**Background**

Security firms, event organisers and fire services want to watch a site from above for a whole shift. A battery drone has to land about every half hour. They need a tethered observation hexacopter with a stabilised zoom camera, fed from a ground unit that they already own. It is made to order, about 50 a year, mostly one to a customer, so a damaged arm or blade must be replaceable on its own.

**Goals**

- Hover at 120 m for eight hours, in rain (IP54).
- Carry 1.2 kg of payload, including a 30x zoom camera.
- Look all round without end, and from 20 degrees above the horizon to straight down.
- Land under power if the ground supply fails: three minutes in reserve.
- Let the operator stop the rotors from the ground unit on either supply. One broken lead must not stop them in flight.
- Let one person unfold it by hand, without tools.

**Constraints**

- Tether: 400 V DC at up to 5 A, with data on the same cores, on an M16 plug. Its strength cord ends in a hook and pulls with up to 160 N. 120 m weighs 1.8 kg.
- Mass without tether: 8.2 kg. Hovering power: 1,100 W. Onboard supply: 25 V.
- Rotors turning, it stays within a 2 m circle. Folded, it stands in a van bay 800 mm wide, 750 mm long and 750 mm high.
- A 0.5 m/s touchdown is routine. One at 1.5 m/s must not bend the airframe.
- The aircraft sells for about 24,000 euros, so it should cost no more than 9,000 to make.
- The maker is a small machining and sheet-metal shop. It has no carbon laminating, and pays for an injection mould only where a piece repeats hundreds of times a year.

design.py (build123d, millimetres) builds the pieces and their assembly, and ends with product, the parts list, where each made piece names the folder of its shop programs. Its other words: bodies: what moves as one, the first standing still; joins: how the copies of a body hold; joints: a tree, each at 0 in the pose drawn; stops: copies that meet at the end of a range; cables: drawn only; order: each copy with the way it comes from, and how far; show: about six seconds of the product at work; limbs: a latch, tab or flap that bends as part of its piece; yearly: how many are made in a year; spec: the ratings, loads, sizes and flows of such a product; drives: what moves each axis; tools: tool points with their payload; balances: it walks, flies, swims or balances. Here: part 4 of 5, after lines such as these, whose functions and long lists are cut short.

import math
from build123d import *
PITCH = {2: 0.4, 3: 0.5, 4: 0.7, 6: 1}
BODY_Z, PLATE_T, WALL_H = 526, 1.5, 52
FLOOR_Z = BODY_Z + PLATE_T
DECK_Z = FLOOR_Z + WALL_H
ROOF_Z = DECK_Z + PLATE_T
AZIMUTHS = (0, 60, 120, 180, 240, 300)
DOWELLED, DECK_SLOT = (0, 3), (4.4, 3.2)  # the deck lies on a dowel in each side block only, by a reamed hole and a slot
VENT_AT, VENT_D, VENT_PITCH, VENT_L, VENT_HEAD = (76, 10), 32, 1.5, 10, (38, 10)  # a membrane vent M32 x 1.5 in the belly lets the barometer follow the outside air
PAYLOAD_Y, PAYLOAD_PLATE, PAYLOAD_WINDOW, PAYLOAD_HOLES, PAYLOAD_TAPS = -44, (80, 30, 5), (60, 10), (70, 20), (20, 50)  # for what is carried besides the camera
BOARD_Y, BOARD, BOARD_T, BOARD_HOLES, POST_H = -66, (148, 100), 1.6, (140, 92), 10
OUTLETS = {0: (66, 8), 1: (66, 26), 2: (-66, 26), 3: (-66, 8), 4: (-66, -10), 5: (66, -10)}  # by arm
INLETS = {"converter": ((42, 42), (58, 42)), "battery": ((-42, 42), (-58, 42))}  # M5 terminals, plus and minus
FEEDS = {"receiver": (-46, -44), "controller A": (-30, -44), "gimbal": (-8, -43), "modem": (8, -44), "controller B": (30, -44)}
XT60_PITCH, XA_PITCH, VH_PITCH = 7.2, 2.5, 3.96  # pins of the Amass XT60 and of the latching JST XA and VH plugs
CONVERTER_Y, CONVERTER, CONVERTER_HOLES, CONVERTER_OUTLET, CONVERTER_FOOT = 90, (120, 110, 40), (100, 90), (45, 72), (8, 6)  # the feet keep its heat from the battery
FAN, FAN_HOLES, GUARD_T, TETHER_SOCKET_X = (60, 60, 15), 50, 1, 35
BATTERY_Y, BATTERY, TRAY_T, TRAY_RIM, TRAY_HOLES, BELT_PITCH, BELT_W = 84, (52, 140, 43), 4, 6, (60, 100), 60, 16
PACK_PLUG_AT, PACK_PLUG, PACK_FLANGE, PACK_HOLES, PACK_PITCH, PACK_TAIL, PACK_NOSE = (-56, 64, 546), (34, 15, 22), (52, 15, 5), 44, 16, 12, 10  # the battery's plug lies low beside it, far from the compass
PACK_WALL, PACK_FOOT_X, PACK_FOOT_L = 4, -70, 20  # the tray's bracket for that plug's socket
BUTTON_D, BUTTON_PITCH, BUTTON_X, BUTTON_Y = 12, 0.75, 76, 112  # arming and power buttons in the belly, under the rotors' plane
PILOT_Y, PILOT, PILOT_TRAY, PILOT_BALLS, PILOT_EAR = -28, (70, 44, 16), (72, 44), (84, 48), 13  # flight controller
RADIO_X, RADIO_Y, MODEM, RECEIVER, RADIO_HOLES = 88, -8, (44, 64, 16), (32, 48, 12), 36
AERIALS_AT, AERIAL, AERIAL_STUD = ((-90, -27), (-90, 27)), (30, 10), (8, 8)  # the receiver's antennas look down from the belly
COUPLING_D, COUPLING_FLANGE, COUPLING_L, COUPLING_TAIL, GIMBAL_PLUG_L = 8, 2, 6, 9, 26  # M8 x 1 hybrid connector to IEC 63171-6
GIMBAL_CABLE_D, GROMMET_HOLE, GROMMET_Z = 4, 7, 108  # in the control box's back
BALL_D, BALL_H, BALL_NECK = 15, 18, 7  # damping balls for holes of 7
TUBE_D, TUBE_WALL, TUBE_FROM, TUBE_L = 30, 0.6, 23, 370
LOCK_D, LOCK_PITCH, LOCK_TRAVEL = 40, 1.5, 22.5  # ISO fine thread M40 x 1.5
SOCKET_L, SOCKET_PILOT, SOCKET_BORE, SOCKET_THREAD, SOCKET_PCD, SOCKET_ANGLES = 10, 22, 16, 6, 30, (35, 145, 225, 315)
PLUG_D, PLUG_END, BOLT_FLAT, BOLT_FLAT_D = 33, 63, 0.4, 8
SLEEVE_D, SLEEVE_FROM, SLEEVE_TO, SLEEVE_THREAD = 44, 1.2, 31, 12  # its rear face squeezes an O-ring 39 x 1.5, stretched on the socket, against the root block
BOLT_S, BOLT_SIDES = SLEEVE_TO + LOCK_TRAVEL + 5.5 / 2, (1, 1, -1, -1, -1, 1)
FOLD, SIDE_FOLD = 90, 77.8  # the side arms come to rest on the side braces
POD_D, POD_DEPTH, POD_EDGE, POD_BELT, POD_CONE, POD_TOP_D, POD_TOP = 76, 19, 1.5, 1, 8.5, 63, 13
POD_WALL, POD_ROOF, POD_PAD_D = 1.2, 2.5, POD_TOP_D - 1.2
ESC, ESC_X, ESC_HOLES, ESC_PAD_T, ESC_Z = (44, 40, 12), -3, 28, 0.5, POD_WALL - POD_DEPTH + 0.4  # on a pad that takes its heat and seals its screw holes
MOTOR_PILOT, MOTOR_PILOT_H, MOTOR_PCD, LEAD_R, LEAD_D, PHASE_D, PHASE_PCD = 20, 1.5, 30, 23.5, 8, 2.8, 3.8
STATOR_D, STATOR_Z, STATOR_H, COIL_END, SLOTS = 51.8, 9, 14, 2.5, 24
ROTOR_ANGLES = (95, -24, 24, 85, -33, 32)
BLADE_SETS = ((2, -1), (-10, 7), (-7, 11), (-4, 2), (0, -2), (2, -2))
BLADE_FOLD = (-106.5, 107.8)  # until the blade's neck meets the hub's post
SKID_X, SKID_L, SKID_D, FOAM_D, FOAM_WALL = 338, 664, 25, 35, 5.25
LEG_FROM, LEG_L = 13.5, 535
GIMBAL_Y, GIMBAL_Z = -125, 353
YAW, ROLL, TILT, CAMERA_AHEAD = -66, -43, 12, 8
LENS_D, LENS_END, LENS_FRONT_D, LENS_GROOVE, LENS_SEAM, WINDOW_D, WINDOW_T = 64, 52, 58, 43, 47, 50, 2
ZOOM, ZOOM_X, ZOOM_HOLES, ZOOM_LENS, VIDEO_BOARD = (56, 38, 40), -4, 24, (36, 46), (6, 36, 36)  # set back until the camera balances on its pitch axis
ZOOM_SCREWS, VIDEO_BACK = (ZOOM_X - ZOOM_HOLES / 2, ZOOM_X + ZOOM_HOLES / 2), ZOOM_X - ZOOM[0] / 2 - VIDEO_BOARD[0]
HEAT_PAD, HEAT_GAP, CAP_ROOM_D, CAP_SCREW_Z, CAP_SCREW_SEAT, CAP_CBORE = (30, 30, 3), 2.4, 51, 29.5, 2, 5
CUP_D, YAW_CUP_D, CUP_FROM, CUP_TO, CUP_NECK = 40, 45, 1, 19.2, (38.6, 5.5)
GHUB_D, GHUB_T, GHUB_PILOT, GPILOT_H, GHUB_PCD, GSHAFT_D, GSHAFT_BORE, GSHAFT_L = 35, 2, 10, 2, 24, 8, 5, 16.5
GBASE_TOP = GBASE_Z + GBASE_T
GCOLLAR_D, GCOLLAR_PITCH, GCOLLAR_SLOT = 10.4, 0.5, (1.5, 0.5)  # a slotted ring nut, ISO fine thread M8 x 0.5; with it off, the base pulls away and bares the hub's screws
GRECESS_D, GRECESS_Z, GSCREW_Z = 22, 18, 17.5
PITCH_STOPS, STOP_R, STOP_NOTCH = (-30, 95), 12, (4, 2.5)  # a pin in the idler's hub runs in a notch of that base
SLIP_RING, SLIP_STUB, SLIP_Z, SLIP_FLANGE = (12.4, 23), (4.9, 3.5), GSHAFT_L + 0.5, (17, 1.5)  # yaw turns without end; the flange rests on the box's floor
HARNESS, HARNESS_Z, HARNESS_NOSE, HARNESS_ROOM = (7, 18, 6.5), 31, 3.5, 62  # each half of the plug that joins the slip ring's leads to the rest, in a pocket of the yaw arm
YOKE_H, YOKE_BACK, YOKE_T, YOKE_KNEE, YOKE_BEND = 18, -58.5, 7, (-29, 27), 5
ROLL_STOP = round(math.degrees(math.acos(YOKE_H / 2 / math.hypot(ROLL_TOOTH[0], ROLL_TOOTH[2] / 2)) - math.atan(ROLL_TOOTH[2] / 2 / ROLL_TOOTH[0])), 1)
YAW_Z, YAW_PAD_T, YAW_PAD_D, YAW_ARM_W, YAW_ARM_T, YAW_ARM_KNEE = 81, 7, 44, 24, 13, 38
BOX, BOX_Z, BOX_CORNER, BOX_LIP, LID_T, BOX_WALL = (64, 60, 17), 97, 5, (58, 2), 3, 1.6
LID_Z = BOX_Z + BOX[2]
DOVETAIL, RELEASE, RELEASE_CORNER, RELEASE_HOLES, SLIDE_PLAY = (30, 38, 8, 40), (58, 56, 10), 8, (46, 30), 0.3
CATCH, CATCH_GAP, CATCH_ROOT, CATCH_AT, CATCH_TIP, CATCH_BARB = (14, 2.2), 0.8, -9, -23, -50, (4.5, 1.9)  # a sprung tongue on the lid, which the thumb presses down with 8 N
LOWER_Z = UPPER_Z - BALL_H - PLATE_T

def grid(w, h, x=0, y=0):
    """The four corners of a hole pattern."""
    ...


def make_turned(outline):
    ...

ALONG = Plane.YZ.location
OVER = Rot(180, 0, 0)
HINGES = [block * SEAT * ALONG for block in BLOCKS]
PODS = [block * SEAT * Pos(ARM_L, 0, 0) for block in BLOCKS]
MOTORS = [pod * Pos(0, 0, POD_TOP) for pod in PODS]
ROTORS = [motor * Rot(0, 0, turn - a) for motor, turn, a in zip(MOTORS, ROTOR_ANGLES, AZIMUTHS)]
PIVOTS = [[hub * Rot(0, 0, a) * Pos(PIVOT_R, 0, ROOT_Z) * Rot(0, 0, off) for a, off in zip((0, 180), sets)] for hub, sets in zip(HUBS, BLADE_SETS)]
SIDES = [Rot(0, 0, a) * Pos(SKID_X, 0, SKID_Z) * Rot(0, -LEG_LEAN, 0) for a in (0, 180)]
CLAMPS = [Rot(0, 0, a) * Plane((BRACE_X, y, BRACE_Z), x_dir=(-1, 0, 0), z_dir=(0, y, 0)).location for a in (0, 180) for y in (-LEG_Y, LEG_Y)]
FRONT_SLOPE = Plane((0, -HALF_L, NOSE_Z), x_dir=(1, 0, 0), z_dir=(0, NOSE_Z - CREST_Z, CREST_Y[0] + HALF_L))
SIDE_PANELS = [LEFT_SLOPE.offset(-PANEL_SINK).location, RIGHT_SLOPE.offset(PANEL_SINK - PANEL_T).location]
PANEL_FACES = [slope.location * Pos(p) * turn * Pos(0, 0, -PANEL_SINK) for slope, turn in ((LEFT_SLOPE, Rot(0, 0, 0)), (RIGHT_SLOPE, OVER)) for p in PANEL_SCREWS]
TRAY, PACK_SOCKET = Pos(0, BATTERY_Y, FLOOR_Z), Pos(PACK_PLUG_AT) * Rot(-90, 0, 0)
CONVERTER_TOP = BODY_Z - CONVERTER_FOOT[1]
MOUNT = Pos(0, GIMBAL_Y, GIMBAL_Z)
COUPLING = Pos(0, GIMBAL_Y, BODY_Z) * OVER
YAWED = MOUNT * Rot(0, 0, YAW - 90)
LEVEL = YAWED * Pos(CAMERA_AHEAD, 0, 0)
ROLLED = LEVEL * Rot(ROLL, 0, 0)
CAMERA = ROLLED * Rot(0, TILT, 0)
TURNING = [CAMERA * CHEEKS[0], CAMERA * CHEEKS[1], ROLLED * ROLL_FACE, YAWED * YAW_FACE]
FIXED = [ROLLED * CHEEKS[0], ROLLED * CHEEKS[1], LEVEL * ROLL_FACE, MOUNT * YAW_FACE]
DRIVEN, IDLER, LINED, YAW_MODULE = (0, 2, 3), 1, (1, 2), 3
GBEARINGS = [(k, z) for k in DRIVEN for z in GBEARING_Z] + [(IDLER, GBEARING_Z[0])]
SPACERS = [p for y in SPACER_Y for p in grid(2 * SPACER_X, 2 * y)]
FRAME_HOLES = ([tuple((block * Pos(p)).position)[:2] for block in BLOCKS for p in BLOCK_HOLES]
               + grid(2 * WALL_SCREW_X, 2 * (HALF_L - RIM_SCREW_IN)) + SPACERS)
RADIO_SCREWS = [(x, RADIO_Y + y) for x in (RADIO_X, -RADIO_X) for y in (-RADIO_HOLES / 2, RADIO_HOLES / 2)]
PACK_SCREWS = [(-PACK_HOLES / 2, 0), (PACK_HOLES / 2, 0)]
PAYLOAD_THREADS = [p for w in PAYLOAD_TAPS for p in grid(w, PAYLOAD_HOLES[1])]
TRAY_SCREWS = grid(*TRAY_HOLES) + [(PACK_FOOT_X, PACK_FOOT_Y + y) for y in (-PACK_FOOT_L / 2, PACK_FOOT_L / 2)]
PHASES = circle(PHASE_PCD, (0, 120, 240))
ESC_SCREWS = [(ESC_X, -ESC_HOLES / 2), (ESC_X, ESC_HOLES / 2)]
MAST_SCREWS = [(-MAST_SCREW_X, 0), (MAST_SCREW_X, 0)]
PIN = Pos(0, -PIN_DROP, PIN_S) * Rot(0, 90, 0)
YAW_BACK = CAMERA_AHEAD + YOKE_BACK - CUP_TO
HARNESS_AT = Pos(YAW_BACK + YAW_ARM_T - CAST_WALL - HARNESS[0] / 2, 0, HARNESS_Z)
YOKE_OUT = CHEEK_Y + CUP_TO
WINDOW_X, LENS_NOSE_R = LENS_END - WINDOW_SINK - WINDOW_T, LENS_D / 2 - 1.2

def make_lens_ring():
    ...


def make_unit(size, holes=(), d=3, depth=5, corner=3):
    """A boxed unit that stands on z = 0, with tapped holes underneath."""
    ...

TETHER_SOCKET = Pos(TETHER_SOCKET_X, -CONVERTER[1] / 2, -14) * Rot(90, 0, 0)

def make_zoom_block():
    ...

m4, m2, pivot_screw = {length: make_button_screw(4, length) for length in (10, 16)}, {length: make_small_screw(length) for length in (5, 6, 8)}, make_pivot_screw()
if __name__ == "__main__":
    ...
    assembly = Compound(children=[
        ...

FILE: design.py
        CAMERA * ALONG * make_lens_ring(),  # Lens ring-1
        CAMERA * ALONG * Pos(0, 0, WINDOW_X) * make_turned([(0, 0), (WINDOW_D / 2, 0), (WINDOW_D / 2, WINDOW_T), (0, WINDOW_T)]),  # Window-1
        CAMERA * make_zoom_block(),  # Zoom block-1
        *[CAMERA * Pos(x, 0, -ZOOM[2] / 2 - 5) * OVER * m2[8] for x in ZOOM_SCREWS],  # Zoom screw
        CAMERA * Pos(ZOOM_X - ZOOM[0] / 2, 0, 0) * Rot(0, -90, 0) * make_unit(VIDEO_BOARD[::-1]),  # Video board-1
        CAMERA * Pos(VIDEO_BACK, 0, 0) * Rot(0, -90, 0) * make_unit(HEAT_PAD),  # Heat pad-1
    ])


# The product

def of(piece, k=0, each=1):
    """The names of the k-th set of copies of a piece."""
    return [f"{piece}-{k * each + n + 1}" for n in range(each)]


def one(piece, k=0):
    return of(piece, k)[0]


def spot(frame, x=0, y=0, z=0):
    return [round(v, 3) for v in (frame * Pos(x, y, z)).position]


def way(frame, x=0, y=0, z=0):
    return [round(v, 5) for v in ((frame * Pos(x, y, z)).position - frame.position).normalized()]


WORLD = Pos(0, 0, 0)
UP, DOWN = (0, 0, 1), (0, 0, -1)
ARMS = range(len(AZIMUTHS))
BLACK, CARBON, MATT, SILVER = "#141416 anodised aluminium", "#222225 paint", "#1b1b1d plastic", "aluminium"
AL, STRONG_AL, SHEET_AL, CAST_AL = "aluminium 6061-T6", "aluminium 7075-T6", "aluminium 5052-H32", "aluminium A356"


def colour(k):
    return "Red" if k % 2 else "Black"


def blades(k):
    return of("Right blade" if k % 2 else "Left blade", k // 2, 2)


def female(d, points, z0, z1):
    return [{"male": False, "d": d, "pitch": PITCH[d], "from": [x, y, z0], "to": [x, y, z1]} for x, y in points]


MADE = {
    "Bottom plate": (AL, CARBON), "Deck": (AL, CARBON), "Root block": (AL, BLACK), "End wall": (AL, BLACK), "Side wall": (SHEET_AL, CARBON),
    "Spacer": (AL, SILVER), "Tether post": (AL, SILVER), "Board post": (AL, SILVER), "Gimbal standoff": (AL, BLACK), "Gasket": ("foam", "black rubber"), "Canopy": ("PA12", "#d5d9dc paint"),
    "Front panel": ("ABS", MATT), "Side panel": ("PA12", MATT), "Corner panel": ("ABS", MATT), "Antenna mount": (AL, SILVER), "Battery tray": ("PA12", MATT),
    "Power board": ("FR4", "green plastic"), "Controller tray": (AL, CARBON), "Payload plate": (AL, BLACK),
    "Hinge socket": (AL, BLACK), "Hinge plug": (AL, BLACK), "Lock sleeve": (AL, BLACK), "Arm tube": (STRONG_AL, CARBON), "Blade strap": ("rubber EPDM", "black rubber"),
    "Pod top": (AL, BLACK), "Pod bottom": (AL, BLACK), "Pod gasket": ("silicone", "black rubber"), "Motor base": (AL, SILVER), "Motor cap": (AL, SILVER), "Motor ring": ("mild steel S235", "black paint"),
    "Motor shaft": ("stainless steel 420", "stainless steel"), "Left blade": ("PA6-GF30", "#38383b plastic"), "Right blade": ("PA6-GF30", "#38383b plastic"), "Pivot washer": ("acetal (POM)", MATT),
    "Pivot pin": ("stainless steel 303", "stainless steel"),
    "Leg socket": (AL, BLACK), "Leg": (STRONG_AL, CARBON), "Skid": (STRONG_AL, CARBON), "Cross brace": (STRONG_AL, CARBON), "Side brace": (STRONG_AL, CARBON), "Skid tee": ("PA12", MATT),
    "End sleeve": ("foam", "black rubber"), "Middle sleeve": ("foam", "black rubber"),
    "Left clamp cap": ("PA12", MATT), "Right clamp cap": ("PA12", MATT), "Left clamp body": ("PA12", MATT), "Right clamp body": ("PA12", MATT),
    "Upper damper plate": (AL, CARBON), "Lower damper plate": (AL, CARBON), "Quick release": ("PA12", MATT), "Box lid": ("PA12", MATT), "Control box": ("PA12", MATT),
    "Yaw arm": (CAST_AL, CARBON), "Yoke half": (CAST_AL, CARBON), "Arm cover": (SHEET_AL, CARBON), "Yoke cover": (SHEET_AL, CARBON),
    "Idler base": ("brass C360", "brass"), "Gimbal hub": (STRONG_AL, BLACK), "Gimbal base": (AL, SILVER), "Gimbal collar": ("brass C360", "brass"), "Bearing spacer": ("brass C360", "brass"),
    "Camera shell": ("PA12", CARBON), "Camera cap": (AL, BLACK), "Lens ring": (AL, BLACK)}
pieces = {name: {"folder": name.lower().replace(" ", "_"), "material": material, "finish": finish} for name, (material, finish) in MADE.items()}
for shade, finish in (("Black", BLACK), ("Red", "#b5121f anodised aluminium")):
    pieces[f"{shade} hub"] = {"folder": "hub", "material": AL, "finish": finish}
    pieces[f"{shade} hub bar"] = {"folder": "hub_bar", "material": AL, "finish": finish}
pieces["Hinge socket"]["threads"] = [{"male": True, "d": LOCK_D, "pitch": LOCK_PITCH, "from": [0, 0, 0], "to": [0, 0, SOCKET_L]}]
pieces["Lock sleeve"]["threads"] = [{"male": False, "d": LOCK_D, "pitch": LOCK_PITCH, "from": [0, 0, SLEEVE_FROM], "to": [0, 0, SLEEVE_FROM + SLEEVE_THREAD]}]
pieces["Gimbal hub"]["threads"] = [{"male": True, "d": GSHAFT_D, "pitch": GCOLLAR_PITCH, "from": [0, 0, GBASE_TOP - 1], "to": [0, 0, GSHAFT_L]}]
pieces["Payload plate"]["threads"] = female(4, PAYLOAD_THREADS, 0, PAYLOAD_PLATE[2])
pieces["Gimbal collar"]["threads"] = [{"male": False, "d": GSHAFT_D, "pitch": GCOLLAR_PITCH, "from": [0, 0, GBASE_TOP], "to": [0, 0, GSHAFT_L]}]

# The fasteners are stainless (A2-70). Screws in tapped metal and the gimbal's collars are set with medium thread locker.
STANDARD = {
    "ISO7380 M3x6": ("Post screw", "Board screw", "Radio screw", "Speed controller screw", "Payload screw"),
    "ISO7380 M3x8": ("Bottom screw", "Deck screw", "Canopy screw", "Socket screw", "Motor screw", "Hub screw", "Leg socket screw", "Standoff top screw", "Standoff bottom screw", "Battery socket screw"),
    "ISO7380 M3x12": ("Pod screw",), "ISO7380 M3x16": ("Antenna screw", "Clamp screw", "Tee screw"), "ISO7380 M3x20": ("Fan screw",), "ISO7380 M3x30": ("Leg bolt",),
    "ISO4762 M3x40": ("Cross bolt",), "ISO7380 M4x10": ("Tether screw",), "ISO7380 M4x16": ("Converter screw",), "ISO4762 M3x18": ("Lock screw",),
    "ISO7045 M2x5": ("Link screw",), "ISO7045 M2x6": ("Box screw",), "ISO7045 M2x8": ("Cup screw", "Zoom screw"),
    "TAPPING 2.2x6.5": ("Lid screw", "Controller screw", "Gimbal hub screw", "Cap screw", "Panel screw"), "TAPPING 2.9x9.5": ("Release screw", "Tray screw"), "TAPPING 2.9x13": ("Brace screw",),
    "ISO10511 M3": ("Cross nut", "Leg nut", "Tee nut"), "CLINCH M3": ("Clinch nut",), "INSERT M3x4": ("Lock insert",),
    "ISO4035 M8x1": ("Gimbal socket nut", "Antenna nut"), "ISO2338 3x6": ("Block dowel", "Deck dowel", "Pod pin", "Stop pin"), "DIN6799 5": ("Shaft clip",),
    "ORING 39x1.5": ("Root seal",), "ORING 34x1.5": ("Sleeve seal",), "ORING 30x1.5": ("Cuff seal",), "ORING 56x1": ("Motor seal",),
    "BEARING 696": ("Motor bearing inner ring", "Motor bearing outer ring"), "BEARING 688": ("Gimbal bearing inner ring", "Gimbal bearing outer ring")}
pieces |= {name: {"bought": standard} | ({"finish": "stainless steel"} if standard.startswith(("ISO", "TAPPING", "DIN")) else {}) for standard, names in STANDARD.items() for name in names}


def unit(name, grams, finish=MATT, **more):
    return {"bought": name, "grams": grams, "finish": finish, **more}


MOTOR = "frameless outrunner motor 51.8 x 14, 24 slots, 28 poles, 270 rpm/V, 24 V, 21 A"
SMALL_MOTOR = "frameless gimbal motor 30 x 5, bore 18, 12 slots, 12 V, 0.05 N m, 0.12 N m peak"
HARNESS_CONNECTOR, ENCODER = "keyed latching wire-to-wire connector, 24 poles in two rows at 1.25, 2 A", "hollow-shaft magnetic encoder, 14 bit, 3.3 V"
SLIP, DROP = "flanged capsule slip ring 12.4 x 23, 24 circuits of 1.5 A, for video and power", "nylon anti-drop pin 2.5 x 38 with snap-on cap, 150 N"
PACK_CONNECTOR = "keyed anti-spark battery connector, two 8 mm poles and four signal pins, 120 A, 250 A for 10 s"
BUTTON = unit("sealed latching push button M12 x 0.75, two poles with gold contacts, 36 V 2 A, IP67", 5, threads=[{"male": True, "d": BUTTON_D, "pitch": BUTTON_PITCH, "from": [0, 0, 0], "to": [0, 0, -10]}])
pieces |= {
    "Motor stator": unit(MOTOR, 101, "copper"), "Motor magnets": unit(MOTOR, 35, "nickel"),
    "Preload washer": unit("crest-to-crest wave spring 6.2 x 8.2, eight turns of 0.15 with 3.5 waves, free length 3.35, 15 N at 2", 0.2, "stainless steel", material="stainless spring steel 301"),
    "Slip ring case": unit(SLIP, 6), "Slip ring stub": unit(SLIP, 1),
    "Gimbal stator": unit(SMALL_MOTOR, 15, "copper"), "Gimbal magnets": unit(SMALL_MOTOR, 16, "blackened steel"),
    "Harness socket": unit(HARNESS_CONNECTOR, 1, "white plastic"), "Harness plug": unit(HARNESS_CONNECTOR, 1, "white plastic"),
    "Sealing patch": unit("self-adhesive sealing disc 12 x 0.5", 0.1, material="PET"), "Status lens": unit("flanged light pipe 4 x 7", 0.1, "#3a3d42 plastic", material="PC"),
    "Hinge pin": unit("heavy slotted spring pin ISO 8752 5 x 20", 1.9, "stainless steel", material="stainless spring steel 301"),
    "Encoder board": unit(ENCODER, 0.5, "green plastic"), "Encoder ring": unit(ENCODER, 0.5, "nickel"),
    "Pivot screw": unit("flanged button screw ISO 7380-2 M4 x 6", 1.3, "stainless steel", material="stainless steel 304",
                        threads=[{"male": True, "d": 4, "pitch": PITCH[4], "from": [0, 0, 0], "to": [0, 0, -6]}]),
    "Pivot spring": unit("crest-to-crest wave spring for bore 10 and shaft 7, free length 4, 35 N at 2", 0.2, "stainless steel", material="stainless spring steel 301"),
    "Speed controller": unit("potted brushless speed controller, 6S, 40 A, freewheeling: no active braking, no regeneration", 36, threads=female(3, [(0, y) for _, y in ESC_SCREWS], 0, 6)),
    "Speed controller pad": unit("silicone thermal pad 44 x 40 x 0.5", 2, "grey rubber", material="silicone"),

    "Converter": unit("isolated tether converter 400 V to 25.2 V, 2 kW, with input fuse and power-line data coupler", 740, BLACK,
                      threads=female(4, grid(*CONVERTER_HOLES), 0, -10) + female(3, grid(FAN_HOLES, FAN_HOLES), -CONVERTER[2], 8 - CONVERTER[2])
                      + [{"male": False, "d": 16, "pitch": 1.5, "from": spot(TETHER_SOCKET), "to": spot(TETHER_SOCKET, z=-10)}]),
    "Arming button": BUTTON, "Power button": BUTTON,
    "Gimbal socket": unit("sealed hybrid panel socket M8 x 1, two poles of 60 V 8 A and a screened data pair, IP67", 6, "nickel",
                          threads=[{"male": True, "d": COUPLING_D, "pitch": 1, "from": [0, 0, a], "to": [0, 0, b]} for a, b in ((0, -COUPLING_TAIL), (COUPLING_FLANGE, COUPLING_FLANGE + COUPLING_L))]),
    "Gimbal plug": unit("moulded hybrid cable plug M8 x 1, two poles of 60 V 8 A and a screened data pair, IP67", 6, threads=[{"male": False, "d": COUPLING_D, "pitch": 1, "from": [0, 0, 0], "to": [0, 0, COUPLING_L + 1]}]),
    "Button nut": unit("panel nut M12 x 0.75", 1, "nickel", material="brass C360", threads=[{"male": False, "d": BUTTON_D, "pitch": BUTTON_PITCH, "from": [0, 0, 0], "to": [0, 0, 2]}]),
    "Vent": unit("screw-in membrane vent M32 x 1.5 with seal, 16 l/min at 12 mbar, IP67", 14, material="PC", threads=[{"male": True, "d": VENT_D, "pitch": VENT_PITCH, "from": [0, 0, 0], "to": [0, 0, -VENT_L]}]),
    "Vent nut": unit("panel nut M32 x 1.5", 2, material="PA6", threads=[{"male": False, "d": VENT_D, "pitch": VENT_PITCH, "from": [0, 0, 0], "to": [0, 0, 5]}]),
    "Control antenna": unit("sealed 2.4 GHz patch antenna 30 x 10 on an M8 x 1 stud, with coaxial lead, IP67", 10,
                            threads=[{"male": True, "d": AERIAL_STUD[0], "pitch": 1, "from": [0, 0, 0], "to": [0, 0, -AERIAL_STUD[1]]}]),
    "Fan": unit("fan 60 x 15, 24 V 4 W, IP55", 45), "Fan guard": unit("finger guard for a 60 mm fan", 8, "stainless steel", material="stainless steel 304"),
    "Tether socket": unit("locking tether socket M16, 2 poles and earth, 500 V 10 A", 22, "nickel", threads=[{"male": True, "d": 16, "pitch": 1.5, "from": [0, 0, 0], "to": [0, 0, -8]}]),
    "Tether eye": unit("eye bolt DIN 580 M6", 50, "stainless steel", material="stainless steel 304", threads=[{"male": True, "d": 6, "pitch": 1, "from": [0, 0, 0], "to": [0, 0, -13]}]),
    "Reserve battery": unit("lithium polymer pack 6S 22.2 V 5 Ah 45C, with 200 A fuse, switched protection and balancing board and thermistor", 720, "blue plastic"),
    "Battery socket": unit(PACK_CONNECTOR, 24, threads=female(3, PACK_SCREWS, 0, -PACK_FLANGE[2])), "Battery plug": unit(PACK_CONNECTOR, 20),
    "Converter foot": unit("stainless spacer 4.3 x 8 x 6", 1.7, "stainless steel", material="stainless steel 304"),
    "Battery strap": unit("hook-and-loop strap 16 mm", 4, "black fabric", material="fabric"),
    "Lead bush": unit("silicone sealing bush for three 2.8 mm leads in an 8 mm hole", 0.3, "black rubber", material="silicone"),
    "Pod shim": unit("spacer washer 3.2 x 6 x 0.8", 0.1, "stainless steel", material="stainless steel 304"),
    "Shaft liner": unit("nylon sleeve 5 x 4", 0.13, "white plastic", material="PA12"), "Yaw liner": unit("nylon sleeve 5 x 4, 15 long", 0.11, "white plastic", material="PA12"),
    "Lead liner": unit("nylon sleeve 2.5 x 1.5", 0.01, "white plastic", material="PA12"),
    "Heat pad": unit("self-adhesive silicone gap pad 30 x 30 x 3, 3 W/m K", 7, "grey rubber", material="silicone"),
    "Grommet": unit("rubber grommet 7 x 1.6, bore 4", 0.3, "black rubber", material="rubber"),
    "Tray damper": unit("hollow silicone damping ball 15 x 18, 20 Shore A, 0.3 N/mm", 1.1, "black rubber", material="silicone"),
    "Gimbal damper": unit("hollow silicone damping ball 15 x 18, 40 Shore A, 2.5 N/mm", 1.5, "black rubber", material="silicone"),
    "Drop pin": unit(DROP, 0.4, material="PA6"), "Drop pin cap": unit(DROP, 0.1, material="PA6"),
    "Flight controller": unit("flight controller with gyros, accelerometers and barometer, 5 V 2.5 W", 60, "orange plastic"),
    "Data modem": unit("video and telemetry modem, 12 V 5 W", 65, SILVER, threads=female(3, [(0, y - RADIO_Y) for _, y in RADIO_SCREWS[:2]], 0, 6)),
    "Control receiver": unit("2.4 GHz diversity control receiver with a serial input and two latching stop relays, 7 to 35 V 0.6 W", 22, threads=female(3, [(0, y - RADIO_Y) for _, y in RADIO_SCREWS[:2]], 0, 6)),
    "Satellite antenna": unit("satellite receiver puck with compass, 5 V 0.8 W", 40, threads=female(3, MAST_SCREWS, 0, 7)),
    "Gimbal controller": unit("three-axis brushless gimbal controller, 18 to 35 V, with its own step-down to 12 V 6 A, 1.5 A an axis", 16, "green plastic"),
    "Zoom block": unit("30x zoom camera block, 8 MP, 1/2.7 inch", 200, threads=female(2, [(x, 0) for x in ZOOM_SCREWS], -ZOOM[2] / 2, 5 - ZOOM[2] / 2)),
    "Video board": unit("4K video board with inertial sensor, 12 V 4 W", 18, "green plastic"),
    "Window": unit("coated glass window 50 x 2", 10, "clear", material="glass")}

SHOW_TURN, STOWED_BLADES = 1080, (80, -80)
bodies, joints, stops, drives, joins = {"frame": []}, [], [], [], []
straight, stowed, hanging = {}, {}, {}
for k in ARMS:
    n, hinge, motor = k + 1, HINGES[k], MOTORS[k]
    bodies[f"arm {n}"] = [name for piece, each in (("Hinge plug", 1), ("Sleeve seal", 1), ("Arm tube", 1), ("Cross bolt", 1), ("Cross nut", 1), ("Blade strap", 1), ("Pod top", 1), ("Pod bottom", 1), ("Pod gasket", 1),
                                                   ("Pod shim", 1), ("Pod pin", 1), ("Cuff seal", 1), ("Motor seal", 1), ("Clamp screw", 4), ("Pod screw", 1), ("Speed controller pad", 1), ("Speed controller", 1),
                                                   ("Speed controller screw", 2), ("Motor base", 1), ("Motor screw", 4), ("Lead bush", 1), ("Motor stator", 1), ("Motor bearing outer ring", 2)) for name in of(piece, k, each)]
    bodies[f"sleeve {n}"] = of("Lock sleeve", k)
    bodies[f"rotor {n}"] = [name for piece, each in (("Motor bearing inner ring", 2), ("Motor shaft", 1), ("Shaft clip", 1), ("Motor cap", 1), ("Motor ring", 1), ("Motor magnets", 1), ("Hub screw", 2),
                                                     ("Preload washer", 1), ("Pivot pin", 2), ("Pivot washer", 4), ("Pivot spring", 2), ("Pivot screw", 2)) for name in of(piece, k, each)] + of(f"{colour(k)} hub", k // 2) + of(f"{colour(k)} hub bar", k // 2)
    # The lock sleeve is a union nut on the socket's thread that draws the plug against the socket; off the thread, it stays on the arm between collar and cross bolt.
    unscrewed, folded = 360 * LOCK_TRAVEL / LOCK_PITCH, FOLD if AZIMUTHS[k] % 180 else SIDE_FOLD
    spin = -1 if k % 2 else 1
    stowed |= {f"lock {n}": unscrewed, f"rotor {n}": 4 * SHOW_TURN + spin * (90 - ROTOR_ANGLES[k] + AZIMUTHS[k]) % 360}
    hanging[f"fold {n}"] = folded - 1
    joints += [{"name": f"fold {n}", "type": "hinge", "on": "frame", "moves": f"arm {n}", "at": spot(hinge * PIN), "axis": way(hinge, x=1), "range": [0, folded],
                "after": {f"lock {n}": unscrewed}, "holds_by": [one("Hinge pin", k), one("Hinge plug", k)]},
               {"name": f"lock {n}", "type": "screw", "pitch": LOCK_PITCH, "on": f"arm {n}", "moves": f"sleeve {n}", "at": spot(hinge), "axis": way(hinge, z=1), "range": [0, unscrewed], "comes_out": True},
               {"name": f"rotor {n}", "type": "hinge", "on": f"arm {n}", "moves": f"rotor {n}", "at": spot(motor), "axis": way(motor, z=spin)}]
    stops += [{"joint": f"fold {n}", "at": 0, "between": [one("Hinge plug", k), one("Hinge socket", k)]},
              {"joint": f"fold {n}", "at": folded, "between": [one("Hinge plug", k), one("Hinge socket", k)] if folded == FOLD else [one("Arm tube", k), one("Side brace", k // 3)]},
              {"joint": f"lock {n}", "at": unscrewed, "between": [one("Lock sleeve", k), one("Cross bolt", k)]}]
    # Rated: 22 N at 3,200 rpm; peak: 40 N at 4,200. Hovering with all the tether and payload takes 19 N and 0.64 N m. Bells and pairs of blades are balanced.
    drives.append({"joint": f"rotor {n}", "by": [one("Motor stator", k), one("Motor magnets", k)], "rated": 0.74, "peak": 1.3, "speed": 25200})
    for j, (side, blade) in enumerate(zip("ab", blades(k))):
        bodies[f"blade {n}{side}"] = [blade]
        straight[f"blade {n}{side}"] = -spin * BLADE_SETS[k][j]
        stowed[f"blade {n}{side}"] = spin * (STOWED_BLADES[j] - BLADE_SETS[k][j])
        ends = [round(end + straight[f"blade {n}{side}"], 1) for end in BLADE_FOLD]
        joints.append({"name": f"blade {n}{side}", "type": "hinge", "on": f"rotor {n}", "moves": f"blade {n}{side}", "at": spot(PIVOTS[k][j]), "axis": way(motor, z=spin),
                       "range": ends, "holds_by": [of("Pivot washer", 2 * k + j, 2)[1], blade]})
        stops += [{"joint": f"blade {n}{side}", "at": end, "between": [blade, one(f"{colour(k)} hub", k // 2)]} for end in ends]
    joins += [[one(a, k), one(b, k), how] for a, b, how in (
        ("Hinge pin", "Hinge socket", "press"), ("Root seal", "Hinge socket", "press"), ("Arm tube", "Hinge plug", "glue"), ("Blade strap", "Arm tube", "press"), ("Cuff seal", "Arm tube", "press"),
        ("Pod top", "Arm tube", "clamp"), ("Pod bottom", "Arm tube", "clamp"), ("Pod pin", "Pod top", "press"), ("Motor stator", "Motor base", "glue"), ("Motor shaft", "Motor cap", "press"),
        ("Lead bush", "Motor base", "press"), ("Motor ring", "Motor cap", "glue"), ("Motor magnets", "Motor ring", "glue"), ("Shaft clip", "Motor shaft", "snap"))]
    joins += [[copy, seat, "press"] for copies, seat in ((of("Motor bearing outer ring", k, 2), one("Motor base", k)), (of("Block dowel", k, 2), one("Root block", k)),
                                                         (of("Pivot pin", k, 2), one(f"{colour(k)} hub", k // 2))) for copy in copies]
joins += [[one("Deck dowel", j), one("Root block", k), "press"] for j, k in enumerate(DOWELLED)]


def rings(ring, k):
    """The inner or outer rings of a gimbal module's bearings."""
    return [one(f"Gimbal bearing {ring} ring", n) for n, (module, _) in enumerate(GBEARINGS) if module == k]


MODULE_BASES = ["Idler base-1" if k == IDLER else one("Gimbal base", DRIVEN.index(k)) for k in range(4)]
HUB_FASTENERS = [of("Gimbal hub screw" if k < 2 else "Link screw", k % 2, 4) for k in range(4)]
BASE_FASTENERS = [of("Box screw", 0, 3) if k == YAW_MODULE else of("Cup screw", k, 3) for k in range(4)]
CLAMP_CAPS = [one("Left clamp cap" if k % 2 else "Right clamp cap", k // 2) for k in range(4)]
CLAMP_BODIES = [one("Right clamp body" if k % 2 else "Left clamp body", k // 2) for k in range(4)]
CROSS_BRACES = [one("Cross brace", k) for k in (0, 1, 1, 0)]
for k in range(4):
    joins += [[one("Skid tee", k), one("Leg", k), "clamp"], [one("Skid tee", k), one("Skid", k // 2), "glue"], [one("End sleeve", k), one("Skid", k // 2), "press"],
              [CLAMP_BODIES[k], one("Side brace", k // 2), "glue"], [one("Clinch nut", k), "Deck-1", "press"]]
    joins += [[half, held, how] for half in (CLAMP_CAPS[k], CLAMP_BODIES[k]) for held, how in ((one("Leg", k), "clamp"), (CROSS_BRACES[k], "glue"))]  # the cross braces are bonded as the clamps shut
    joins += [[one("Tray damper", k), plate, "snap"] for plate in ("Deck-1", "Controller tray-1")]
    joins += [[one("Gimbal damper", k), plate, "snap"] for plate in ("Upper damper plate-1", "Lower damper plate-1")]
    joins += [[one("Drop pin cap", k), one("Drop pin", k), "snap"], [one("Drop pin", k), one("Gimbal damper", k), "press"]]
for j, k in enumerate(DRIVEN):
    joins += [[ring, MODULE_BASES[k], "glue"] for ring in rings("outer", k)]
    joins += [[one(piece, j), seat, "glue"] for piece, seat in (("Gimbal stator", MODULE_BASES[k]), ("Gimbal magnets", one("Gimbal hub", k)), ("Encoder board", MODULE_BASES[k]),
                                                              ("Encoder ring", one("Gimbal collar", j)), ("Lead liner", MODULE_BASES[k]))]
LINERS = {k: one("Shaft liner", j) for j, k in enumerate(LINED)} | {YAW_MODULE: "Yaw liner-1"}
joins += [[liner, one("Gimbal hub", k), "glue"] for k, liner in LINERS.items()] + [[*rings("inner", IDLER), one("Gimbal hub", IDLER), "glue"]]
joins += [["Status lens-1", "Control box-1", "glue"], ["Stop pin-1", one("Gimbal hub", IDLER), "press"], ["Box lid-1", "Quick release-1", "snap"],
          ["Slip ring case-1", "Control box-1", "glue"], ["Slip ring stub-1", one("Gimbal hub", YAW_MODULE), "glue"]]  # the slip ring is bedded in soft silicone, and pulls free
PANELS = ["Front panel-1", *of("Side panel", 0, 2), *of("Corner panel", 0, 2)]
joins += [[panel, "Canopy-1", "glue"] for panel in PANELS] + [[one("Middle sleeve", k), one("Skid", k), "press"] for k in range(2)]
joins += [[strap, held, "tie"] for strap in of("Battery strap", 0, 2) for held in ("Reserve battery-1", "Battery tray-1")]
joins += [["Grommet-1", "Control box-1", "snap"], ["Lens ring-1", "Camera shell-1", "glue"], ["Window-1", "Lens ring-1", "glue"],
          ["Lock insert-1", "Box lid-1", "press"],  # pressed in hot
          ["Gasket-1", "Deck-1", "glue"], ["Heat pad-1", "Video board-1", "glue"], ["Sealing patch-1", "Yaw arm-1", "glue"],  # by their adhesive backs
          ["Flight controller-1", "Controller tray-1", "glue"], ["Video board-1", "Zoom block-1", "glue"], ["Harness socket-1", "Yaw arm-1", "glue"],  # by double-sided tape, which can be cut free
          ["Antenna mount-1", "Canopy-1", "glue"], ["Antenna mount-1", "Satellite antenna-1", "glue"]]  # bedded in silicone sealant
# A bead of sealant shuts the body's seams and slots, the cross bolts' holes, the converter's outlet, the box lid and the camera cap; the screws hold them, and the bead is left out


def turning_side(k):
    drive = [one(piece, DRIVEN.index(k)) for piece in ("Gimbal magnets", "Bearing spacer", "Gimbal collar", "Encoder ring")] if k in DRIVEN else []
    liner = [LINERS[k]] if k in LINERS else []
    return of("Gimbal hub", k) + HUB_FASTENERS[k] + rings("inner", k) + drive + liner


def fixed_side(k):
    drive = [one(piece, DRIVEN.index(k)) for piece in ("Gimbal stator", "Encoder board", "Lead liner")] if k in DRIVEN else []
    return [MODULE_BASES[k]] + BASE_FASTENERS[k] + rings("outer", k) + drive


bodies["gimbal arm"] = ["Yaw arm-1", "Arm cover-1", "Slip ring stub-1", "Harness socket-1", "Harness plug-1", "Sealing patch-1"] + turning_side(3) + fixed_side(2)
bodies["yoke"] = of("Yoke half", 0, 2) + of("Yoke cover", 0, 2) + turning_side(2) + fixed_side(0) + fixed_side(1)
bodies["camera"] = (["Camera shell-1", "Camera cap-1", "Lens ring-1", "Window-1", "Zoom block-1", "Video board-1", "Heat pad-1", "Stop pin-1"]
                    + of("Cap screw", 0, 2) + of("Zoom screw", 0, 2) + turning_side(0) + turning_side(1))
# Roll and pitch end on stops, which guard the leads of an unpowered gimbal; the controller stays 5 degrees short of them. Yaw has a slip ring and no end.
joints += [{"name": "gimbal yaw", "type": "hinge", "on": "frame", "moves": "gimbal arm", "at": spot(TURNING[3]), "axis": UP},
           {"name": "gimbal roll", "type": "hinge", "on": "gimbal arm", "moves": "yoke", "at": spot(TURNING[2]), "axis": way(LEVEL, x=1), "range": [-ROLL_STOP - ROLL, ROLL_STOP - ROLL]},
           {"name": "gimbal pitch", "type": "hinge", "on": "yoke", "moves": "camera", "at": spot(CAMERA), "axis": way(CAMERA, y=1), "range": [end - TILT for end in PITCH_STOPS]}]
stops += [{"joint": "gimbal roll", "at": side * ROLL_STOP - ROLL, "between": [one("Yoke half", k), "Yaw arm-1"]} for k, side in enumerate((1, -1))]
stops += [{"joint": "gimbal pitch", "at": end - TILT, "between": ["Stop pin-1", "Idler base-1"]} for end in PITCH_STOPS]
CATCH_Z = LID_T + DOVETAIL[2] - CATCH[1] / 2
limbs = [{"name": "catch", "of": "Box lid-1", "box": [[-(CATCH[0] + CATCH_GAP) / 2, CATCH_TIP - 1, CATCH_Z - CATCH[1]], [(CATCH[0] + CATCH_GAP) / 2, CATCH_ROOT - 0.1, CATCH_Z + 2 * CATCH[1]]],
          "at": spot(MOUNT, 0, CATCH_ROOT, LID_Z + CATCH_Z), "axis": [1, 0, 0], "range": [0, 9]}]
drives += [{"joint": f"gimbal {axis}", "by": [one("Gimbal stator", j), one("Gimbal magnets", j)], "rated": 0.05, "peak": 0.12, "speed": 90} for j, axis in enumerate(("pitch", "roll", "yaw"))]


# Order of assembly

def put(names, frame=WORLD, side=UP, travel=30):
    return {"put": [names] if isinstance(names, str) else names, "from": way(frame, *side), "travel": travel}


def first(name):
    return {"put": [name]}


def group(name, *steps):
    return {"group": name, "steps": list(steps)}


def bearing(piece, k, j):
    return [of(f"{piece} {ring} ring", k, 2)[j] for ring in ("inner", "outer")]


def block_steps(k):
    """A root block with its dowels and its hinge, but no arm yet."""
    hinge, top = HINGES[k], [put(of("Deck dowel", DOWELLED.index(k)))] if k in DOWELLED else []
    return [group(f"block {k + 1}", first(one("Root block", k)), put(of("Block dowel", k, 2), side=DOWN), *top,
                  put(of("Hinge socket", k), hinge), put(of("Socket screw", k, 4), hinge, DOWN), put(of("Root seal", k), hinge), put(of("Hinge plug", k), hinge),
                  put(of("Hinge pin", k), hinge, (1, 0, 0), 40), put(of("Sleeve seal", k), hinge, UP, 50), put(of("Lock sleeve", k), hinge, UP, 70)),
            *stand(f"@block {k + 1}", 2 * k, 2)]


def arm_steps(k):
    """The tube is pushed over the leads that hang out of its hinge; they are plugged in before the pod is shut."""
    hinge, motor, n, across = HINGES[k], MOTORS[k], k + 1, (BOLT_SIDES[k], 0, 0)
    return [
        group(f"bell {n}", first(one("Motor cap", k)), put(of("Motor shaft", k), motor, UP, 45), put(of("Motor ring", k), motor, DOWN), put(of("Motor magnets", k), motor, DOWN)),
        group(f"motor {n}", first(one("Motor base", k)), put(bearing("Motor bearing", k, 0), motor, DOWN), put(bearing("Motor bearing", k, 1), motor), put(of("Lead bush", k), motor),
              put(of("Motor stator", k), motor), put(of("Preload washer", k), motor), put(f"@bell {n}", motor, UP, 40), put(of("Shaft clip", k), ROTORS[k], (-1, 0, 0), 45)),
        group(f"upper pod {n}", first(one("Pod top", k)), put(of("Pod pin", k), motor), put(of("Motor seal", k), motor), put(f"@motor {n}", motor), put(of("Motor screw", k, 4), motor, DOWN)),
        group(f"lower pod {n}", first(one("Pod bottom", k)), put(of("Speed controller pad", k), motor), put(of("Speed controller", k), motor), put(of("Speed controller screw", k, 2), motor, DOWN),
              put(of("Pod gasket", k), motor), put(of("Pod shim", k), motor)),
        put(of("Arm tube", k), hinge, UP, 50), put(of("Blade strap", k), hinge, UP, TUBE_L + 10), put(of("Cross bolt", k), hinge, [-v for v in across], 50), put(of("Cross nut", k), hinge, across),
        put(of("Cuff seal", k), hinge, UP, 60),
        put(f"@upper pod {n}", motor), put(f"@lower pod {n}", motor, DOWN), put(of("Clamp screw", k, 4), motor), put(of("Pod screw", k), motor, DOWN)]


def propeller_steps(k):
    motor, washers = MOTORS[k], of("Pivot washer", k, 4)
    return [group(f"hub {k + 1}", first(one(f"{colour(k)} hub", k // 2)), put(of("Pivot pin", k, 2), motor, DOWN)),
            *[put(names, motor) for names in (f"@hub {k + 1}", of("Hub screw", k, 2), washers[0::2], blades(k), washers[1::2], of("Pivot spring", k, 2),
                                              of(f"{colour(k)} hub bar", k // 2), of("Pivot screw", k, 2))]]


def side_frame_steps(k):
    side, ends, along = SIDES[k], (2 * k, 2 * k + 1), ((0, -1, 0), (0, 1, 0))
    return [group(f"side brace {k + 1}", first(one("Side brace", k)), *[put(CLAMP_BODIES[j], side, end, 40) for j, end in zip(ends, along)]),
            group(f"side frame {k + 1}", first(one("Skid", k)), put(of("Middle sleeve", k), side, along[0], SKID_L),
                  *[put(of(piece, j), side, end, SKID_L / 2) for piece in ("Skid tee", "End sleeve") for j, end in zip(ends, along)],
                  put(of("Leg", k, 2), side, UP, 50), put(of("Tee screw", k, 2), side, along[0]), put(of("Tee nut", k, 2), side, along[1]), put(f"@side brace {k + 1}", side, UP, LEG_L))]


def module_steps(k):
    """The steps that build a module onto its link."""
    at, hub = TURNING[k], [put(of("Gimbal hub", k), TURNING[k]), put(HUB_FASTENERS[k], TURNING[k])]
    liner = [put(LINERS[k], at)] if k in LINERS else []
    bearings = [list(pair) for pair in zip(rings("inner", k), rings("outer", k))]
    if k == IDLER:
        return [*hub, put("Stop pin-1", at), *liner, put(bearings[0], at), put(MODULE_BASES[k], at)]
    drive = lambda piece, side=UP: put(of(piece, DRIVEN.index(k)), at, side, 25)
    return [group(f"gimbal base {k + 1}", first(MODULE_BASES[k]), put(bearings[0], at, DOWN), drive("Bearing spacer"), put(bearings[1], at),
                  drive("Lead liner"), drive("Gimbal stator", DOWN), drive("Encoder board")),
            *hub, *liner, drive("Gimbal magnets"), put(f"@gimbal base {k + 1}", at), drive("Gimbal collar"), drive("Encoder ring")]


def stand(name, screw, count):
    """Something is stood on the bottom plate and screwed fast before the next comes."""
    return [put(name, travel=70), put([one("Bottom screw", screw + n) for n in range(count)], side=DOWN, travel=12)]


AHEAD, BEHIND = (1, 0, 0), (-1, 0, 0)
order = [
    first("Bottom plate-1"), put(of("Leg socket", 0, 4), side=DOWN), put(of("Leg socket screw", 0, 16)),
    *[step for k in range(2) for step in (*side_frame_steps(k), put(f"@side frame {k + 1}", SIDES[k], DOWN, 60))],
    put(["Leg bolt-1", "Leg bolt-4"], side=(0, -1, 0), travel=40), put(["Leg bolt-2", "Leg bolt-3"], side=(0, 1, 0), travel=40),
    put(["Leg nut-1", "Leg nut-4"], side=(0, 1, 0)), put(["Leg nut-2", "Leg nut-3"], side=(0, -1, 0)),
    put("Cross brace-1", side=(0, -1, 0)), put("Cross brace-2", side=(0, 1, 0)),
    *[put(names, CLAMPS[k]) for k in range(4) for names in ([CLAMP_CAPS[k]], of("Brace screw", k, 5))],
    put("Tether post-1"), put("Tether eye-1", side=DOWN), put("Gimbal socket-1", side=DOWN), put("Gimbal socket nut-1"),
    put(["Arming button-1", "Power button-1"], side=DOWN), put(of("Button nut", 0, 2)),
    group("damper mount", first("Upper damper plate-1"), put(of("Gimbal standoff", 0, 4)), put(of("Standoff bottom screw", 0, 4), side=DOWN), put(of("Gimbal damper", 0, 4), side=DOWN),
          group("receiver", first("Lower damper plate-1"), put("Quick release-1", side=DOWN), put(of("Release screw", 0, 4))), put("@receiver", side=DOWN),
          put(of("Drop pin", 0, 4), side=DOWN, travel=45), put(of("Drop pin cap", 0, 4))),
    put("@damper mount", side=DOWN), put(of("Standoff top screw", 0, 4)),
    put("Payload plate-1", side=DOWN), put(of("Payload screw", 0, 4)),
    *[step for k in range(4) for step in (put(of("Board post", k)), put(of("Post screw", k), side=DOWN))], put("Power board-1"), put(of("Board screw", 0, 4)),
    put("Vent-1", side=DOWN), put("Vent nut-1"), put(of("Control antenna", 0, 2), side=DOWN), put(of("Antenna nut", 0, 2)),
    group("converter", first("Converter-1"), put("Tether socket-1", side=(0, -1, 0)), put("Fan-1", side=DOWN), put("Fan guard-1", side=DOWN), put(of("Fan screw", 0, 4), side=DOWN),
          put(of("Converter foot", 0, 4))),
    group("battery tray", first("Battery tray-1"), put("Battery socket-1", PACK_SOCKET, DOWN), put(of("Battery socket screw", 0, 2), PACK_SOCKET)),
    put("@battery tray"), put(of("Tray screw", 0, len(TRAY_SCREWS)), side=DOWN), put("@converter", side=DOWN), put(of("Converter screw", 0, 4)),
    # The four main leads are screwed to the open board. The frame is closed before any arm loads it; the arms' leads are plugged in and led out through the hinges before the deck goes on
    *[step for k in ARMS for step in block_steps(k)],
    *stand("End wall-2", 2 * len(ARMS), 2), *stand("End wall-1", 2 * len(ARMS) + 2, 2),
    *[step for k in range(len(SPACERS)) for step in stand(one("Spacer", k), len(FRAME_HOLES) - len(SPACERS) + k, 1)], put(of("Side wall", 0, 4), travel=70),
    put("Reserve battery-1", travel=70), {"put": of("Battery strap", 0, 2), "in_place": "wound"},
    group("deck", first("Deck-1"), put(of("Clinch nut", 0, 4), side=DOWN), put(["Data modem-1", "Control receiver-1"]), put(of("Radio screw", 0, 4), side=DOWN),
          put(of("Tray damper", 0, 4)), put("Controller tray-1"), put("Flight controller-1")),
    put("@deck"), put(of("Deck screw", 0, len(FRAME_HOLES))), put("Tether screw-1"),
    *[step for k in ARMS for step in arm_steps(k)],
    {"put": ["Battery plug-1"], "path": [[0, PACK_NOSE + 2, 0], [0, 0, 60]]}, put("Gasket-1", travel=50),
    group("canopy", first("Canopy-1"), put(PANELS[0], FRONT_SLOPE.location), put(PANELS[1::2], SIDE_PANELS[0]), put(PANELS[2::2], SIDE_PANELS[1], DOWN),
          *[put(of("Panel screw", k, 4), PANEL_FACES[4 * k]) for k in range(2)], put("Antenna mount-1"), put("Satellite antenna-1"), put(of("Antenna screw", 0, 2), side=DOWN)),
    put("@canopy", travel=80), put(of("Canopy screw", 0, 4)),
    # The head is built aside. The slip ring's leads are drawn down the yaw shaft and out of the hole under it, laid in the open channel, and end in the harness plug
    group("gimbal head", first("Yaw arm-1"), *module_steps(YAW_MODULE), put("Control box-1"), put(BASE_FASTENERS[YAW_MODULE]), put(["Slip ring case-1", "Slip ring stub-1"]), put("Sealing patch-1", side=DOWN),
          put("Grommet-1", side=(0, 1, 0)), put("Status lens-1", side=(0, -1, 0)), put("Gimbal controller-1"), put(of("Controller screw", 0, 4)),
          put("Box lid-1"), put("Lock insert-1", side=AHEAD), put(of("Lid screw", 0, 4))),
    # The other leads grow outward from the camera: each is drawn through the next open shaft, and laid in its channel before that cover goes on. They end in the harness socket
    group("gimbal", first("Camera shell-1"), put("Zoom block-1", CAMERA, BEHIND, 100), put(of("Zoom screw", 0, 2), CAMERA, DOWN), put("Video board-1", CAMERA, BEHIND),
          put("Lens ring-1", CAMERA, AHEAD), put("Window-1", CAMERA, AHEAD), put("Heat pad-1", CAMERA, BEHIND), *module_steps(0), *module_steps(IDLER),
          put("Camera cap-1", CAMERA, BEHIND), put(of("Cap screw", 0, 2), CAMERA, BEHIND),
          *[put(names, FIXED[k]) for k in range(2) for names in (of("Yoke half", k), of("Yoke cover", k), BASE_FASTENERS[k])],
          *module_steps(2), put("@gimbal head", FIXED[2]), put(["Harness socket-1", "Harness plug-1"], FIXED[2]), put("Arm cover-1", FIXED[2], travel=40), put(BASE_FASTENERS[2], FIXED[2])),
    put("@gimbal", side=(0, -1, 0), travel=70), put("Lock screw-1", side=AHEAD),
    {"put": ["Gimbal plug-1"], "path": [[0, 0, -COUPLING_L - 2], [0, 70, 0]]},
    *[step for k in ARMS for step in propeller_steps(k)]]


# Electrics
# 400 V DC, 5 A: ground unit, tether, tether socket, converter. The tether's earth core bonds the converter's case, and this rail stays inside that case.
#   Video, telemetry and commands ride on the tether; a screened pair joins the converter's coupler to the data modem.
# 25.2 V, 80 A: converter to M5 terminals of the power board on 8 AWG, onto the bus through an ideal diode. The converter feeds its own fan (24 V, 0.17 A).
# 22.2 V, 65 A hovering and 186 A for seconds: fused reserve battery, plug beside it, 8 AWG, M5 terminals, shunt, and a second ideal diode onto the bus.
#   Both sources' leads lie low, in twisted pairs: at 65 A they leave 2.5 uT across the compass, which the flight controller takes off by the measured current.
#   The plug's signal pins take the power button to the pack's protection board, and the pack's thermistor to the flight controller.
#   The monitor lead gives the flight controller both sources' voltages and the pack's current: it lands as soon as the pack carries the aircraft.
#   That lead also switches the pack's charger (0.25 A), which is off by default, off for each reading, and off from 4.15 V a cell.
#   So a pack that is unplugged, switched off or tripped reads 0 V: the flight controller then refuses to take off, or lands.
# Bus, 13 A an arm at rated torque and 31 A at peak: for each arm a stop switch, a 40 A fuse, an XT60 outlet and a 14 AWG pair to a 40 A speed controller.
#   Neither source takes current back, so the speed controllers freewheel: the air alone slows the rotors, whose voltage (16 V at 4,200 rpm) stays under the bus's.
#   The bus's surge diode has its own fuse, so that it can't take the bus down if it fails.
#   Three 16 AWG phase leads (21 A, 37 A peak) run in a loop to each motor, which has no sensor or brake; one two-core throttle lead comes from the flight controller.
#   All have plugs in the pod. The arm's leads lie in a loose twist in the tube, which gives up the 30 mm that the fold takes;
#   a braided sleeve covers them from the root block to past the cross bolt, and is left out
# Stop: two loops in parallel, A and B, each through its own pole of the latching arming button, its own latching relay in the receiver, its own leads and latching plugs.
#   Either loop alone holds all six switches on, and each switch has its own gate network. The monitor reports each loop, and both are proved open and shut before take-off.
#   The emergency stop on the ground unit opens both relays, by radio and over the tether, and then cuts the 400 V: it stops the rotors on either source, from outside their reach.
#   The receiver has its own fused feed from the bus (0.03 A), its own lead from the modem, and two antennas under the belly; none passes the flight controller.
# Gimbal, 3.5 A at peak: from the bus through its own 5 A fuse. One cable with an 8 A plug takes this feed and the data pair from the gimbal socket to the control box,
#   where a tie behind the grommet grips it. The gimbal controller makes 12 V, 6 A of it, for three axes of 1.5 A at peak and the camera's 0.7 A.
#   It drives the yaw motor and reads its encoder directly; 24 circuits of the slip ring serve the rest, through the harness plug, as five bundles:
#   two of three 30 AWG motor wires, two of five 36 AWG encoder wires, and eight micro-coaxial lines to the video board. They fill a third of the shafts' bores.
# 12 V, 0.5 A: regulator on the power board, for the data modem alone.
# 5 V, 1.5 A, twice: regulators on the power board, for the flight controller, which feeds the satellite antenna by a plug.
# No lead fits a plug of another voltage: on the power board 5 V has three poles, 12 V four, the receiver's 25 V five, the stop loops two, and the gimbal's feed is of another series.

RED_WIRE, BLACK_WIRE, GREY_WIRE = "red rubber", "black rubber", "grey rubber"
BOARD_TOP = FLOOR_Z + POST_H + BOARD_T
PILOT_Z = ROOF_Z + BALL_H + PLATE_T + PILOT[2] / 2
PILOT_FRONT, PILOT_BACK = PILOT_Y - PILOT[1] / 2, PILOT_Y + PILOT[1] / 2
FORE, AFT = (0, -1, 0), (0, 1, 0)
LAY, LAY_SPREAD = 110, 1.8  # pitch of the twist, and how far the leads open out in the tube
MAIN_LEAD, MOTOR_LEAD, ENCODER_LEAD, VIDEO_LEAD = 6.5, 1.3, 1.1, 1.5
# Each bundle's size and colour, and where it lies in the channels, across and in depth
BUNDLES = {"roll motor": (MOTOR_LEAD, BLACK_WIRE, -0.5, 0.75), "roll encoder": (ENCODER_LEAD, GREY_WIRE, 1.2, 0.75), "pitch motor": (MOTOR_LEAD, BLACK_WIRE, 0.2, -0.75),
           "pitch encoder": (ENCODER_LEAD, GREY_WIRE, 1.4, -0.75), "video": (VIDEO_LEAD, RED_WIRE, -1.2, -0.75)}


def via(point, heading, frame=WORLD, body="frame"):
    return [body, spot(frame, *point), way(frame, *heading)]


def cable(d, finish, *through):
    return {"d": d, "finish": finish, "through": list(through)}


def on_board(place, dx=0, dy=0, heading=UP):
    return via((place[0] + dx, BOARD_Y + place[1] + dy, BOARD_TOP), heading)


def along_arm(k, across, high):
    """From inside the body, through the hinge and the tube, to the pod."""
    arm = f"arm {k + 1}"
    x, y = LAY_SPREAD * across, LAY_SPREAD * high
    twist = [via((x, y, PLUG_END + quarter * LAY / 4), (-y, x, LAY / (2 * math.pi)), HINGES[k] * Rot(0, 0, 90 * quarter), arm) for quarter in range(1, 12)]
    return [via((across, high, -22), UP, HINGES[k]), via((across, high, 2), UP, HINGES[k]), via((across, high, TUBE_FROM), UP, HINGES[k], arm), via((x, y, BOLT_S), UP, HINGES[k], arm),
            *twist, via((-40, across, high), AHEAD, PODS[k], arm)]

def arm_cables(k):
    arm, pod, (x, y) = f"arm {k + 1}", PODS[k], OUTLETS[k]
    sx, rear, front = math.copysign(1, x), k in (1, 2), k in (4, 5)
    esc_top, found = ESC_Z + ESC[2], []
    for pole, finish in ((1, RED_WIRE), (-1, BLACK_WIRE)):
        shift, aside = XT60_PITCH / 2 * pole * sx, 2 * pole
        if front:
            run = [via((sx * (60 + aside), BOARD_Y + y + shift - 18, 566), (0, -1, -0.2))]
        elif rear:
            run = [via((sx * (70 - aside), BOARD_Y + y + shift + 22, 572), AFT), via((sx * (87 - aside), 60, 567), AFT), via((sx * (72 - 1.5 * aside), 112, 559), (0, 1, -0.2))]
        else:
            run = [via((sx * (78 - aside), BOARD_Y + y + shift + 14, 567), (0.3 * sx, 1, 0)), via((sx * (83 - aside), -18, 558), (0.3 * sx, 1, -0.2))]
        across = 3.6 * pole * (1 if front else sx)
        found.append(cable(3.2, finish, on_board((x, y), dy=shift), via((x, BOARD_Y + y + shift, 552), UP), *run, *along_arm(k, across, 4),
                           via((-24, 1.6 * across, 2), AHEAD, pod, arm), via((-8, 1.8 * across, esc_top), (1, 0, -0.8), pod, arm)))
    if front:
        start = [via((sx * 28, PILOT_FRONT, PILOT_Z), FORE), via((sx * 36, -82, ROOF_Z + 6), (0, -0.6, -1)), via((sx * 54, -104, 556), (0.6 * sx, -1, -0.6))]
    else:
        start = [via((sx * (20 + 8 * rear), PILOT_BACK, PILOT_Z), AFT), via((sx * 31, 16 + 6 * rear, ROOF_Z + 6), DOWN), via((sx * 48, 13 + 15 * rear, 563), (sx, 0.6 * rear - 0.2, -0.2))]
        start += [via((sx * 87, 64, 561), AFT), via((sx * 72, 112, 552), (0, 1, -0.3))] * rear
    found.append(cable(1.6, GREY_WIRE, *start, *along_arm(k, 0, -4.5), via((ESC_X - ESC[0] / 2, 0, esc_top - 2), AHEAD, pod, arm)))
    for dx, dy in PHASES:
        found.append(cable(PHASE_D, BLACK_WIRE, via((0, -16 - dy, esc_top), (1, 0, 0.6 - 0.1 * dx), pod, arm), via((14 + dy, -8, -dx), AFT, pod, arm), via((2, dy, -dx), BEHIND, pod, arm),
                           via((10 - LEAD_R, dy, -dx), BEHIND, pod, arm), via((dx - LEAD_R, dy, POD_TOP - POD_ROOF - 1), UP, pod, arm), via((dx - LEAD_R, dy, POD_TOP + 3), UP, pod, arm),
                           via((dx - LEAD_R, dy, POD_TOP + STATOR_Z - COIL_END + 0.5), UP, pod, arm)))
    return found


def to_plug(a, b):
    """From the slip ring, through the yaw shaft and over the yaw arm, to the harness plug."""
    arm, level, bend = "gimbal arm", YAW_Z - 3.6 - b, Pos(YAW_BACK + YAW_Z - YAW_ARM_KNEE, 0, YAW_ARM_KNEE)
    return [via((b, a, YAW_Z + SLIP_Z - SLIP_STUB[1]), DOWN, YAWED, arm), via((b, a, level + 3.5), DOWN, YAWED, arm), via((b - 3.5, a, level), BEHIND, YAWED, arm),
            *[via((0, a, level - YAW_ARM_KNEE), BEHIND, YAWED * bend * Rot(0, turn, 0), arm) for turn in (0, -25, -50)], via((b - 1, 2 * a, 2 * HARNESS[2]), DOWN, YAWED * HARNESS_AT, arm)]


def to_roll(a, b):
    """On from the harness socket to the back of the roll module."""
    return [via((b - 1, 2 * a, 0), DOWN, YAWED * HARNESS_AT, "gimbal arm"), *[via((YAW_BACK + 2.85 + b, a, z), DOWN, YAWED, "gimbal arm") for z in (CUP_D / 2, 15)]]


def to_pitch(a, b, side):
    """On through the roll shaft and one half of the yoke, to the back of a pitch module."""
    out, back, knee_x, knee_y = YOKE_OUT - 2.85, YOKE_BACK + 3.4, YOKE_KNEE[0] + 1.5, YOKE_KNEE[1] - 1.5
    return [*to_roll(a, b), via((-3.5, -a, GRECESS_Z - 0.6), AHEAD, FIXED[2], "gimbal arm"), via((0, -a, GSHAFT_L - 3), DOWN, FIXED[2], "gimbal arm"),
            via((back - 3, 0, a), AHEAD, ROLLED, "yoke"), via((back, 3 * side, a), (0, side, 0), ROLLED, "yoke"), via((back, (knee_y - 4) * side, a), (0, side, 0), ROLLED, "yoke"),
            via(((back + knee_x) / 2, (knee_y + out) / 2 * side, a), (1, side, 0), ROLLED, "yoke"), via((knee_x + 4, out * side, a), AHEAD, ROLLED, "yoke"), via((-16, out * side, a), AHEAD, ROLLED, "yoke")]


def bundle(name, side, *end):
    """Both lengths of a bundle, above and below the harness plug; side is the half of the yoke that it takes, if any."""
    d, finish, a, b = BUNDLES[name]
    return [cable(d, finish, *to_plug(a, b)), cable(d, finish, *(to_pitch(a, b, side) if side else to_roll(a, b)), *end)]


def to_receiver(x, z):
    """Up through the deck's left window, into the receiver's front."""
    return [via((x, -76, DECK_Z - 12 + z), UP), via((x, -62, ROOF_Z + z), AFT), via((x, RADIO_Y - RECEIVER[1] / 2, ROOF_Z + z), AFT)]


cables = [found for k in ARMS for found in arm_cables(k)]
(OUT_X, OUT_Y), (PACK_X, PACK_Y, PACK_Z), PACK_SIDE, LUG_Z = CONVERTER_OUTLET, PACK_PLUG_AT, -BATTERY[0] / 2, BOARD_TOP + 7
SOCKET_TAIL, PLUG_TAIL = PACK_Y - PACK_TAIL, PACK_Y + PACK_WALL + PACK_PLUG[2]
for j, (pole, finish) in enumerate(((1, RED_WIRE), (-1, BLACK_WIRE))):
    (x, y), (pack_x, pack_y), contact, apart = INLETS["converter"][j], INLETS["battery"][j], PACK_X - PACK_PITCH / 2 * pole, (MAIN_LEAD + 0.3) / 2 * pole
    cables += [cable(MAIN_LEAD, finish, via((OUT_X + apart, OUT_Y - 2, BODY_Z + 5), UP), via((OUT_X + apart, OUT_Y - 24, 553), FORE), via((OUT_X + 2, 16, 550 + apart), (-0.25 * pole, -1, 0)),
                     via((x, BOARD_Y + y, LUG_Z), (-0.15 * pole, -1, 0))),
               cable(MAIN_LEAD, finish, via((contact, SOCKET_TAIL, PACK_Z), FORE), via((PACK_X + 3, 14, PACK_Z + apart), (0.3 * pole, -1, 0)), via((pack_x, BOARD_Y + pack_y, LUG_Z), FORE)),
               cable(MAIN_LEAD, finish, via((PACK_SIDE, 140 - apart, 543 + apart / 2), BEHIND), via((PACK_X + 4, 120, 544 + apart), (-0.3 - 0.2 * pole, -1, 0)), via((contact, PLUG_TAIL, PACK_Z), (-0.2 * pole, -1, 0))),
               cable(1.2, finish, via((45, CONVERTER_Y + 22 + pole, CONVERTER_TOP - CONVERTER[2]), DOWN), via((FAN[0] / 2, CONVERTER_Y + 22 + pole, CONVERTER_TOP - CONVERTER[2] - 10), BEHIND))]
for feed, sx in (("controller A", -1), ("controller B", 1)):
    cables.append(cable(2.4, RED_WIRE, on_board(FEEDS[feed]), via((sx * 22, -96, ROOF_Z), (0, 0.4, 1)), via((sx * 16, PILOT_FRONT, PILOT_Z), AFT)))
cables += [
    cable(2.4, RED_WIRE, on_board(FEEDS["gimbal"]), via((-5, -117.5, 558), FORE), via((-1.5, GIMBAL_Y, BODY_Z + COUPLING_TAIL), DOWN)),
    cable(2.4, GREY_WIRE, via((RADIO_X + 10, RADIO_Y - MODEM[1] / 2, ROOF_Z + 8), FORE), via((94, -62, 589), FORE), via((78, -90, 574), (-0.8, -0.8, -0.5)), via((30, -122, 566), (-1, -0.2, -0.1)),
          via((1.5, GIMBAL_Y, BODY_Z + COUPLING_TAIL), DOWN)),
    cable(GIMBAL_CABLE_D, BLACK_WIRE, via((0, 0, COUPLING_FLANGE + GIMBAL_PLUG_L), UP, COUPLING), via((0, GIMBAL_Y + 13, LOWER_Z + 5.5), AFT), via((0, GIMBAL_Y + 42, LOWER_Z + 5.5), AFT),
          via((0, 54, GROMMET_Z + 12), DOWN, MOUNT), via((0, 42, GROMMET_Z), FORE, MOUNT), via((0, 17.5, GROMMET_Z), FORE, MOUNT)),
    cable(3, BLACK_WIRE, on_board(FEEDS["modem"]), via((24, -104, 570), (1, 0.4, 0.3)), via((72, -80, 576), (0.6, 0.4, 0.6)), via((RADIO_X - 4, -54, 589), AFT), via((RADIO_X - 4, RADIO_Y - MODEM[1] / 2, ROOF_Z + 8), AFT)),
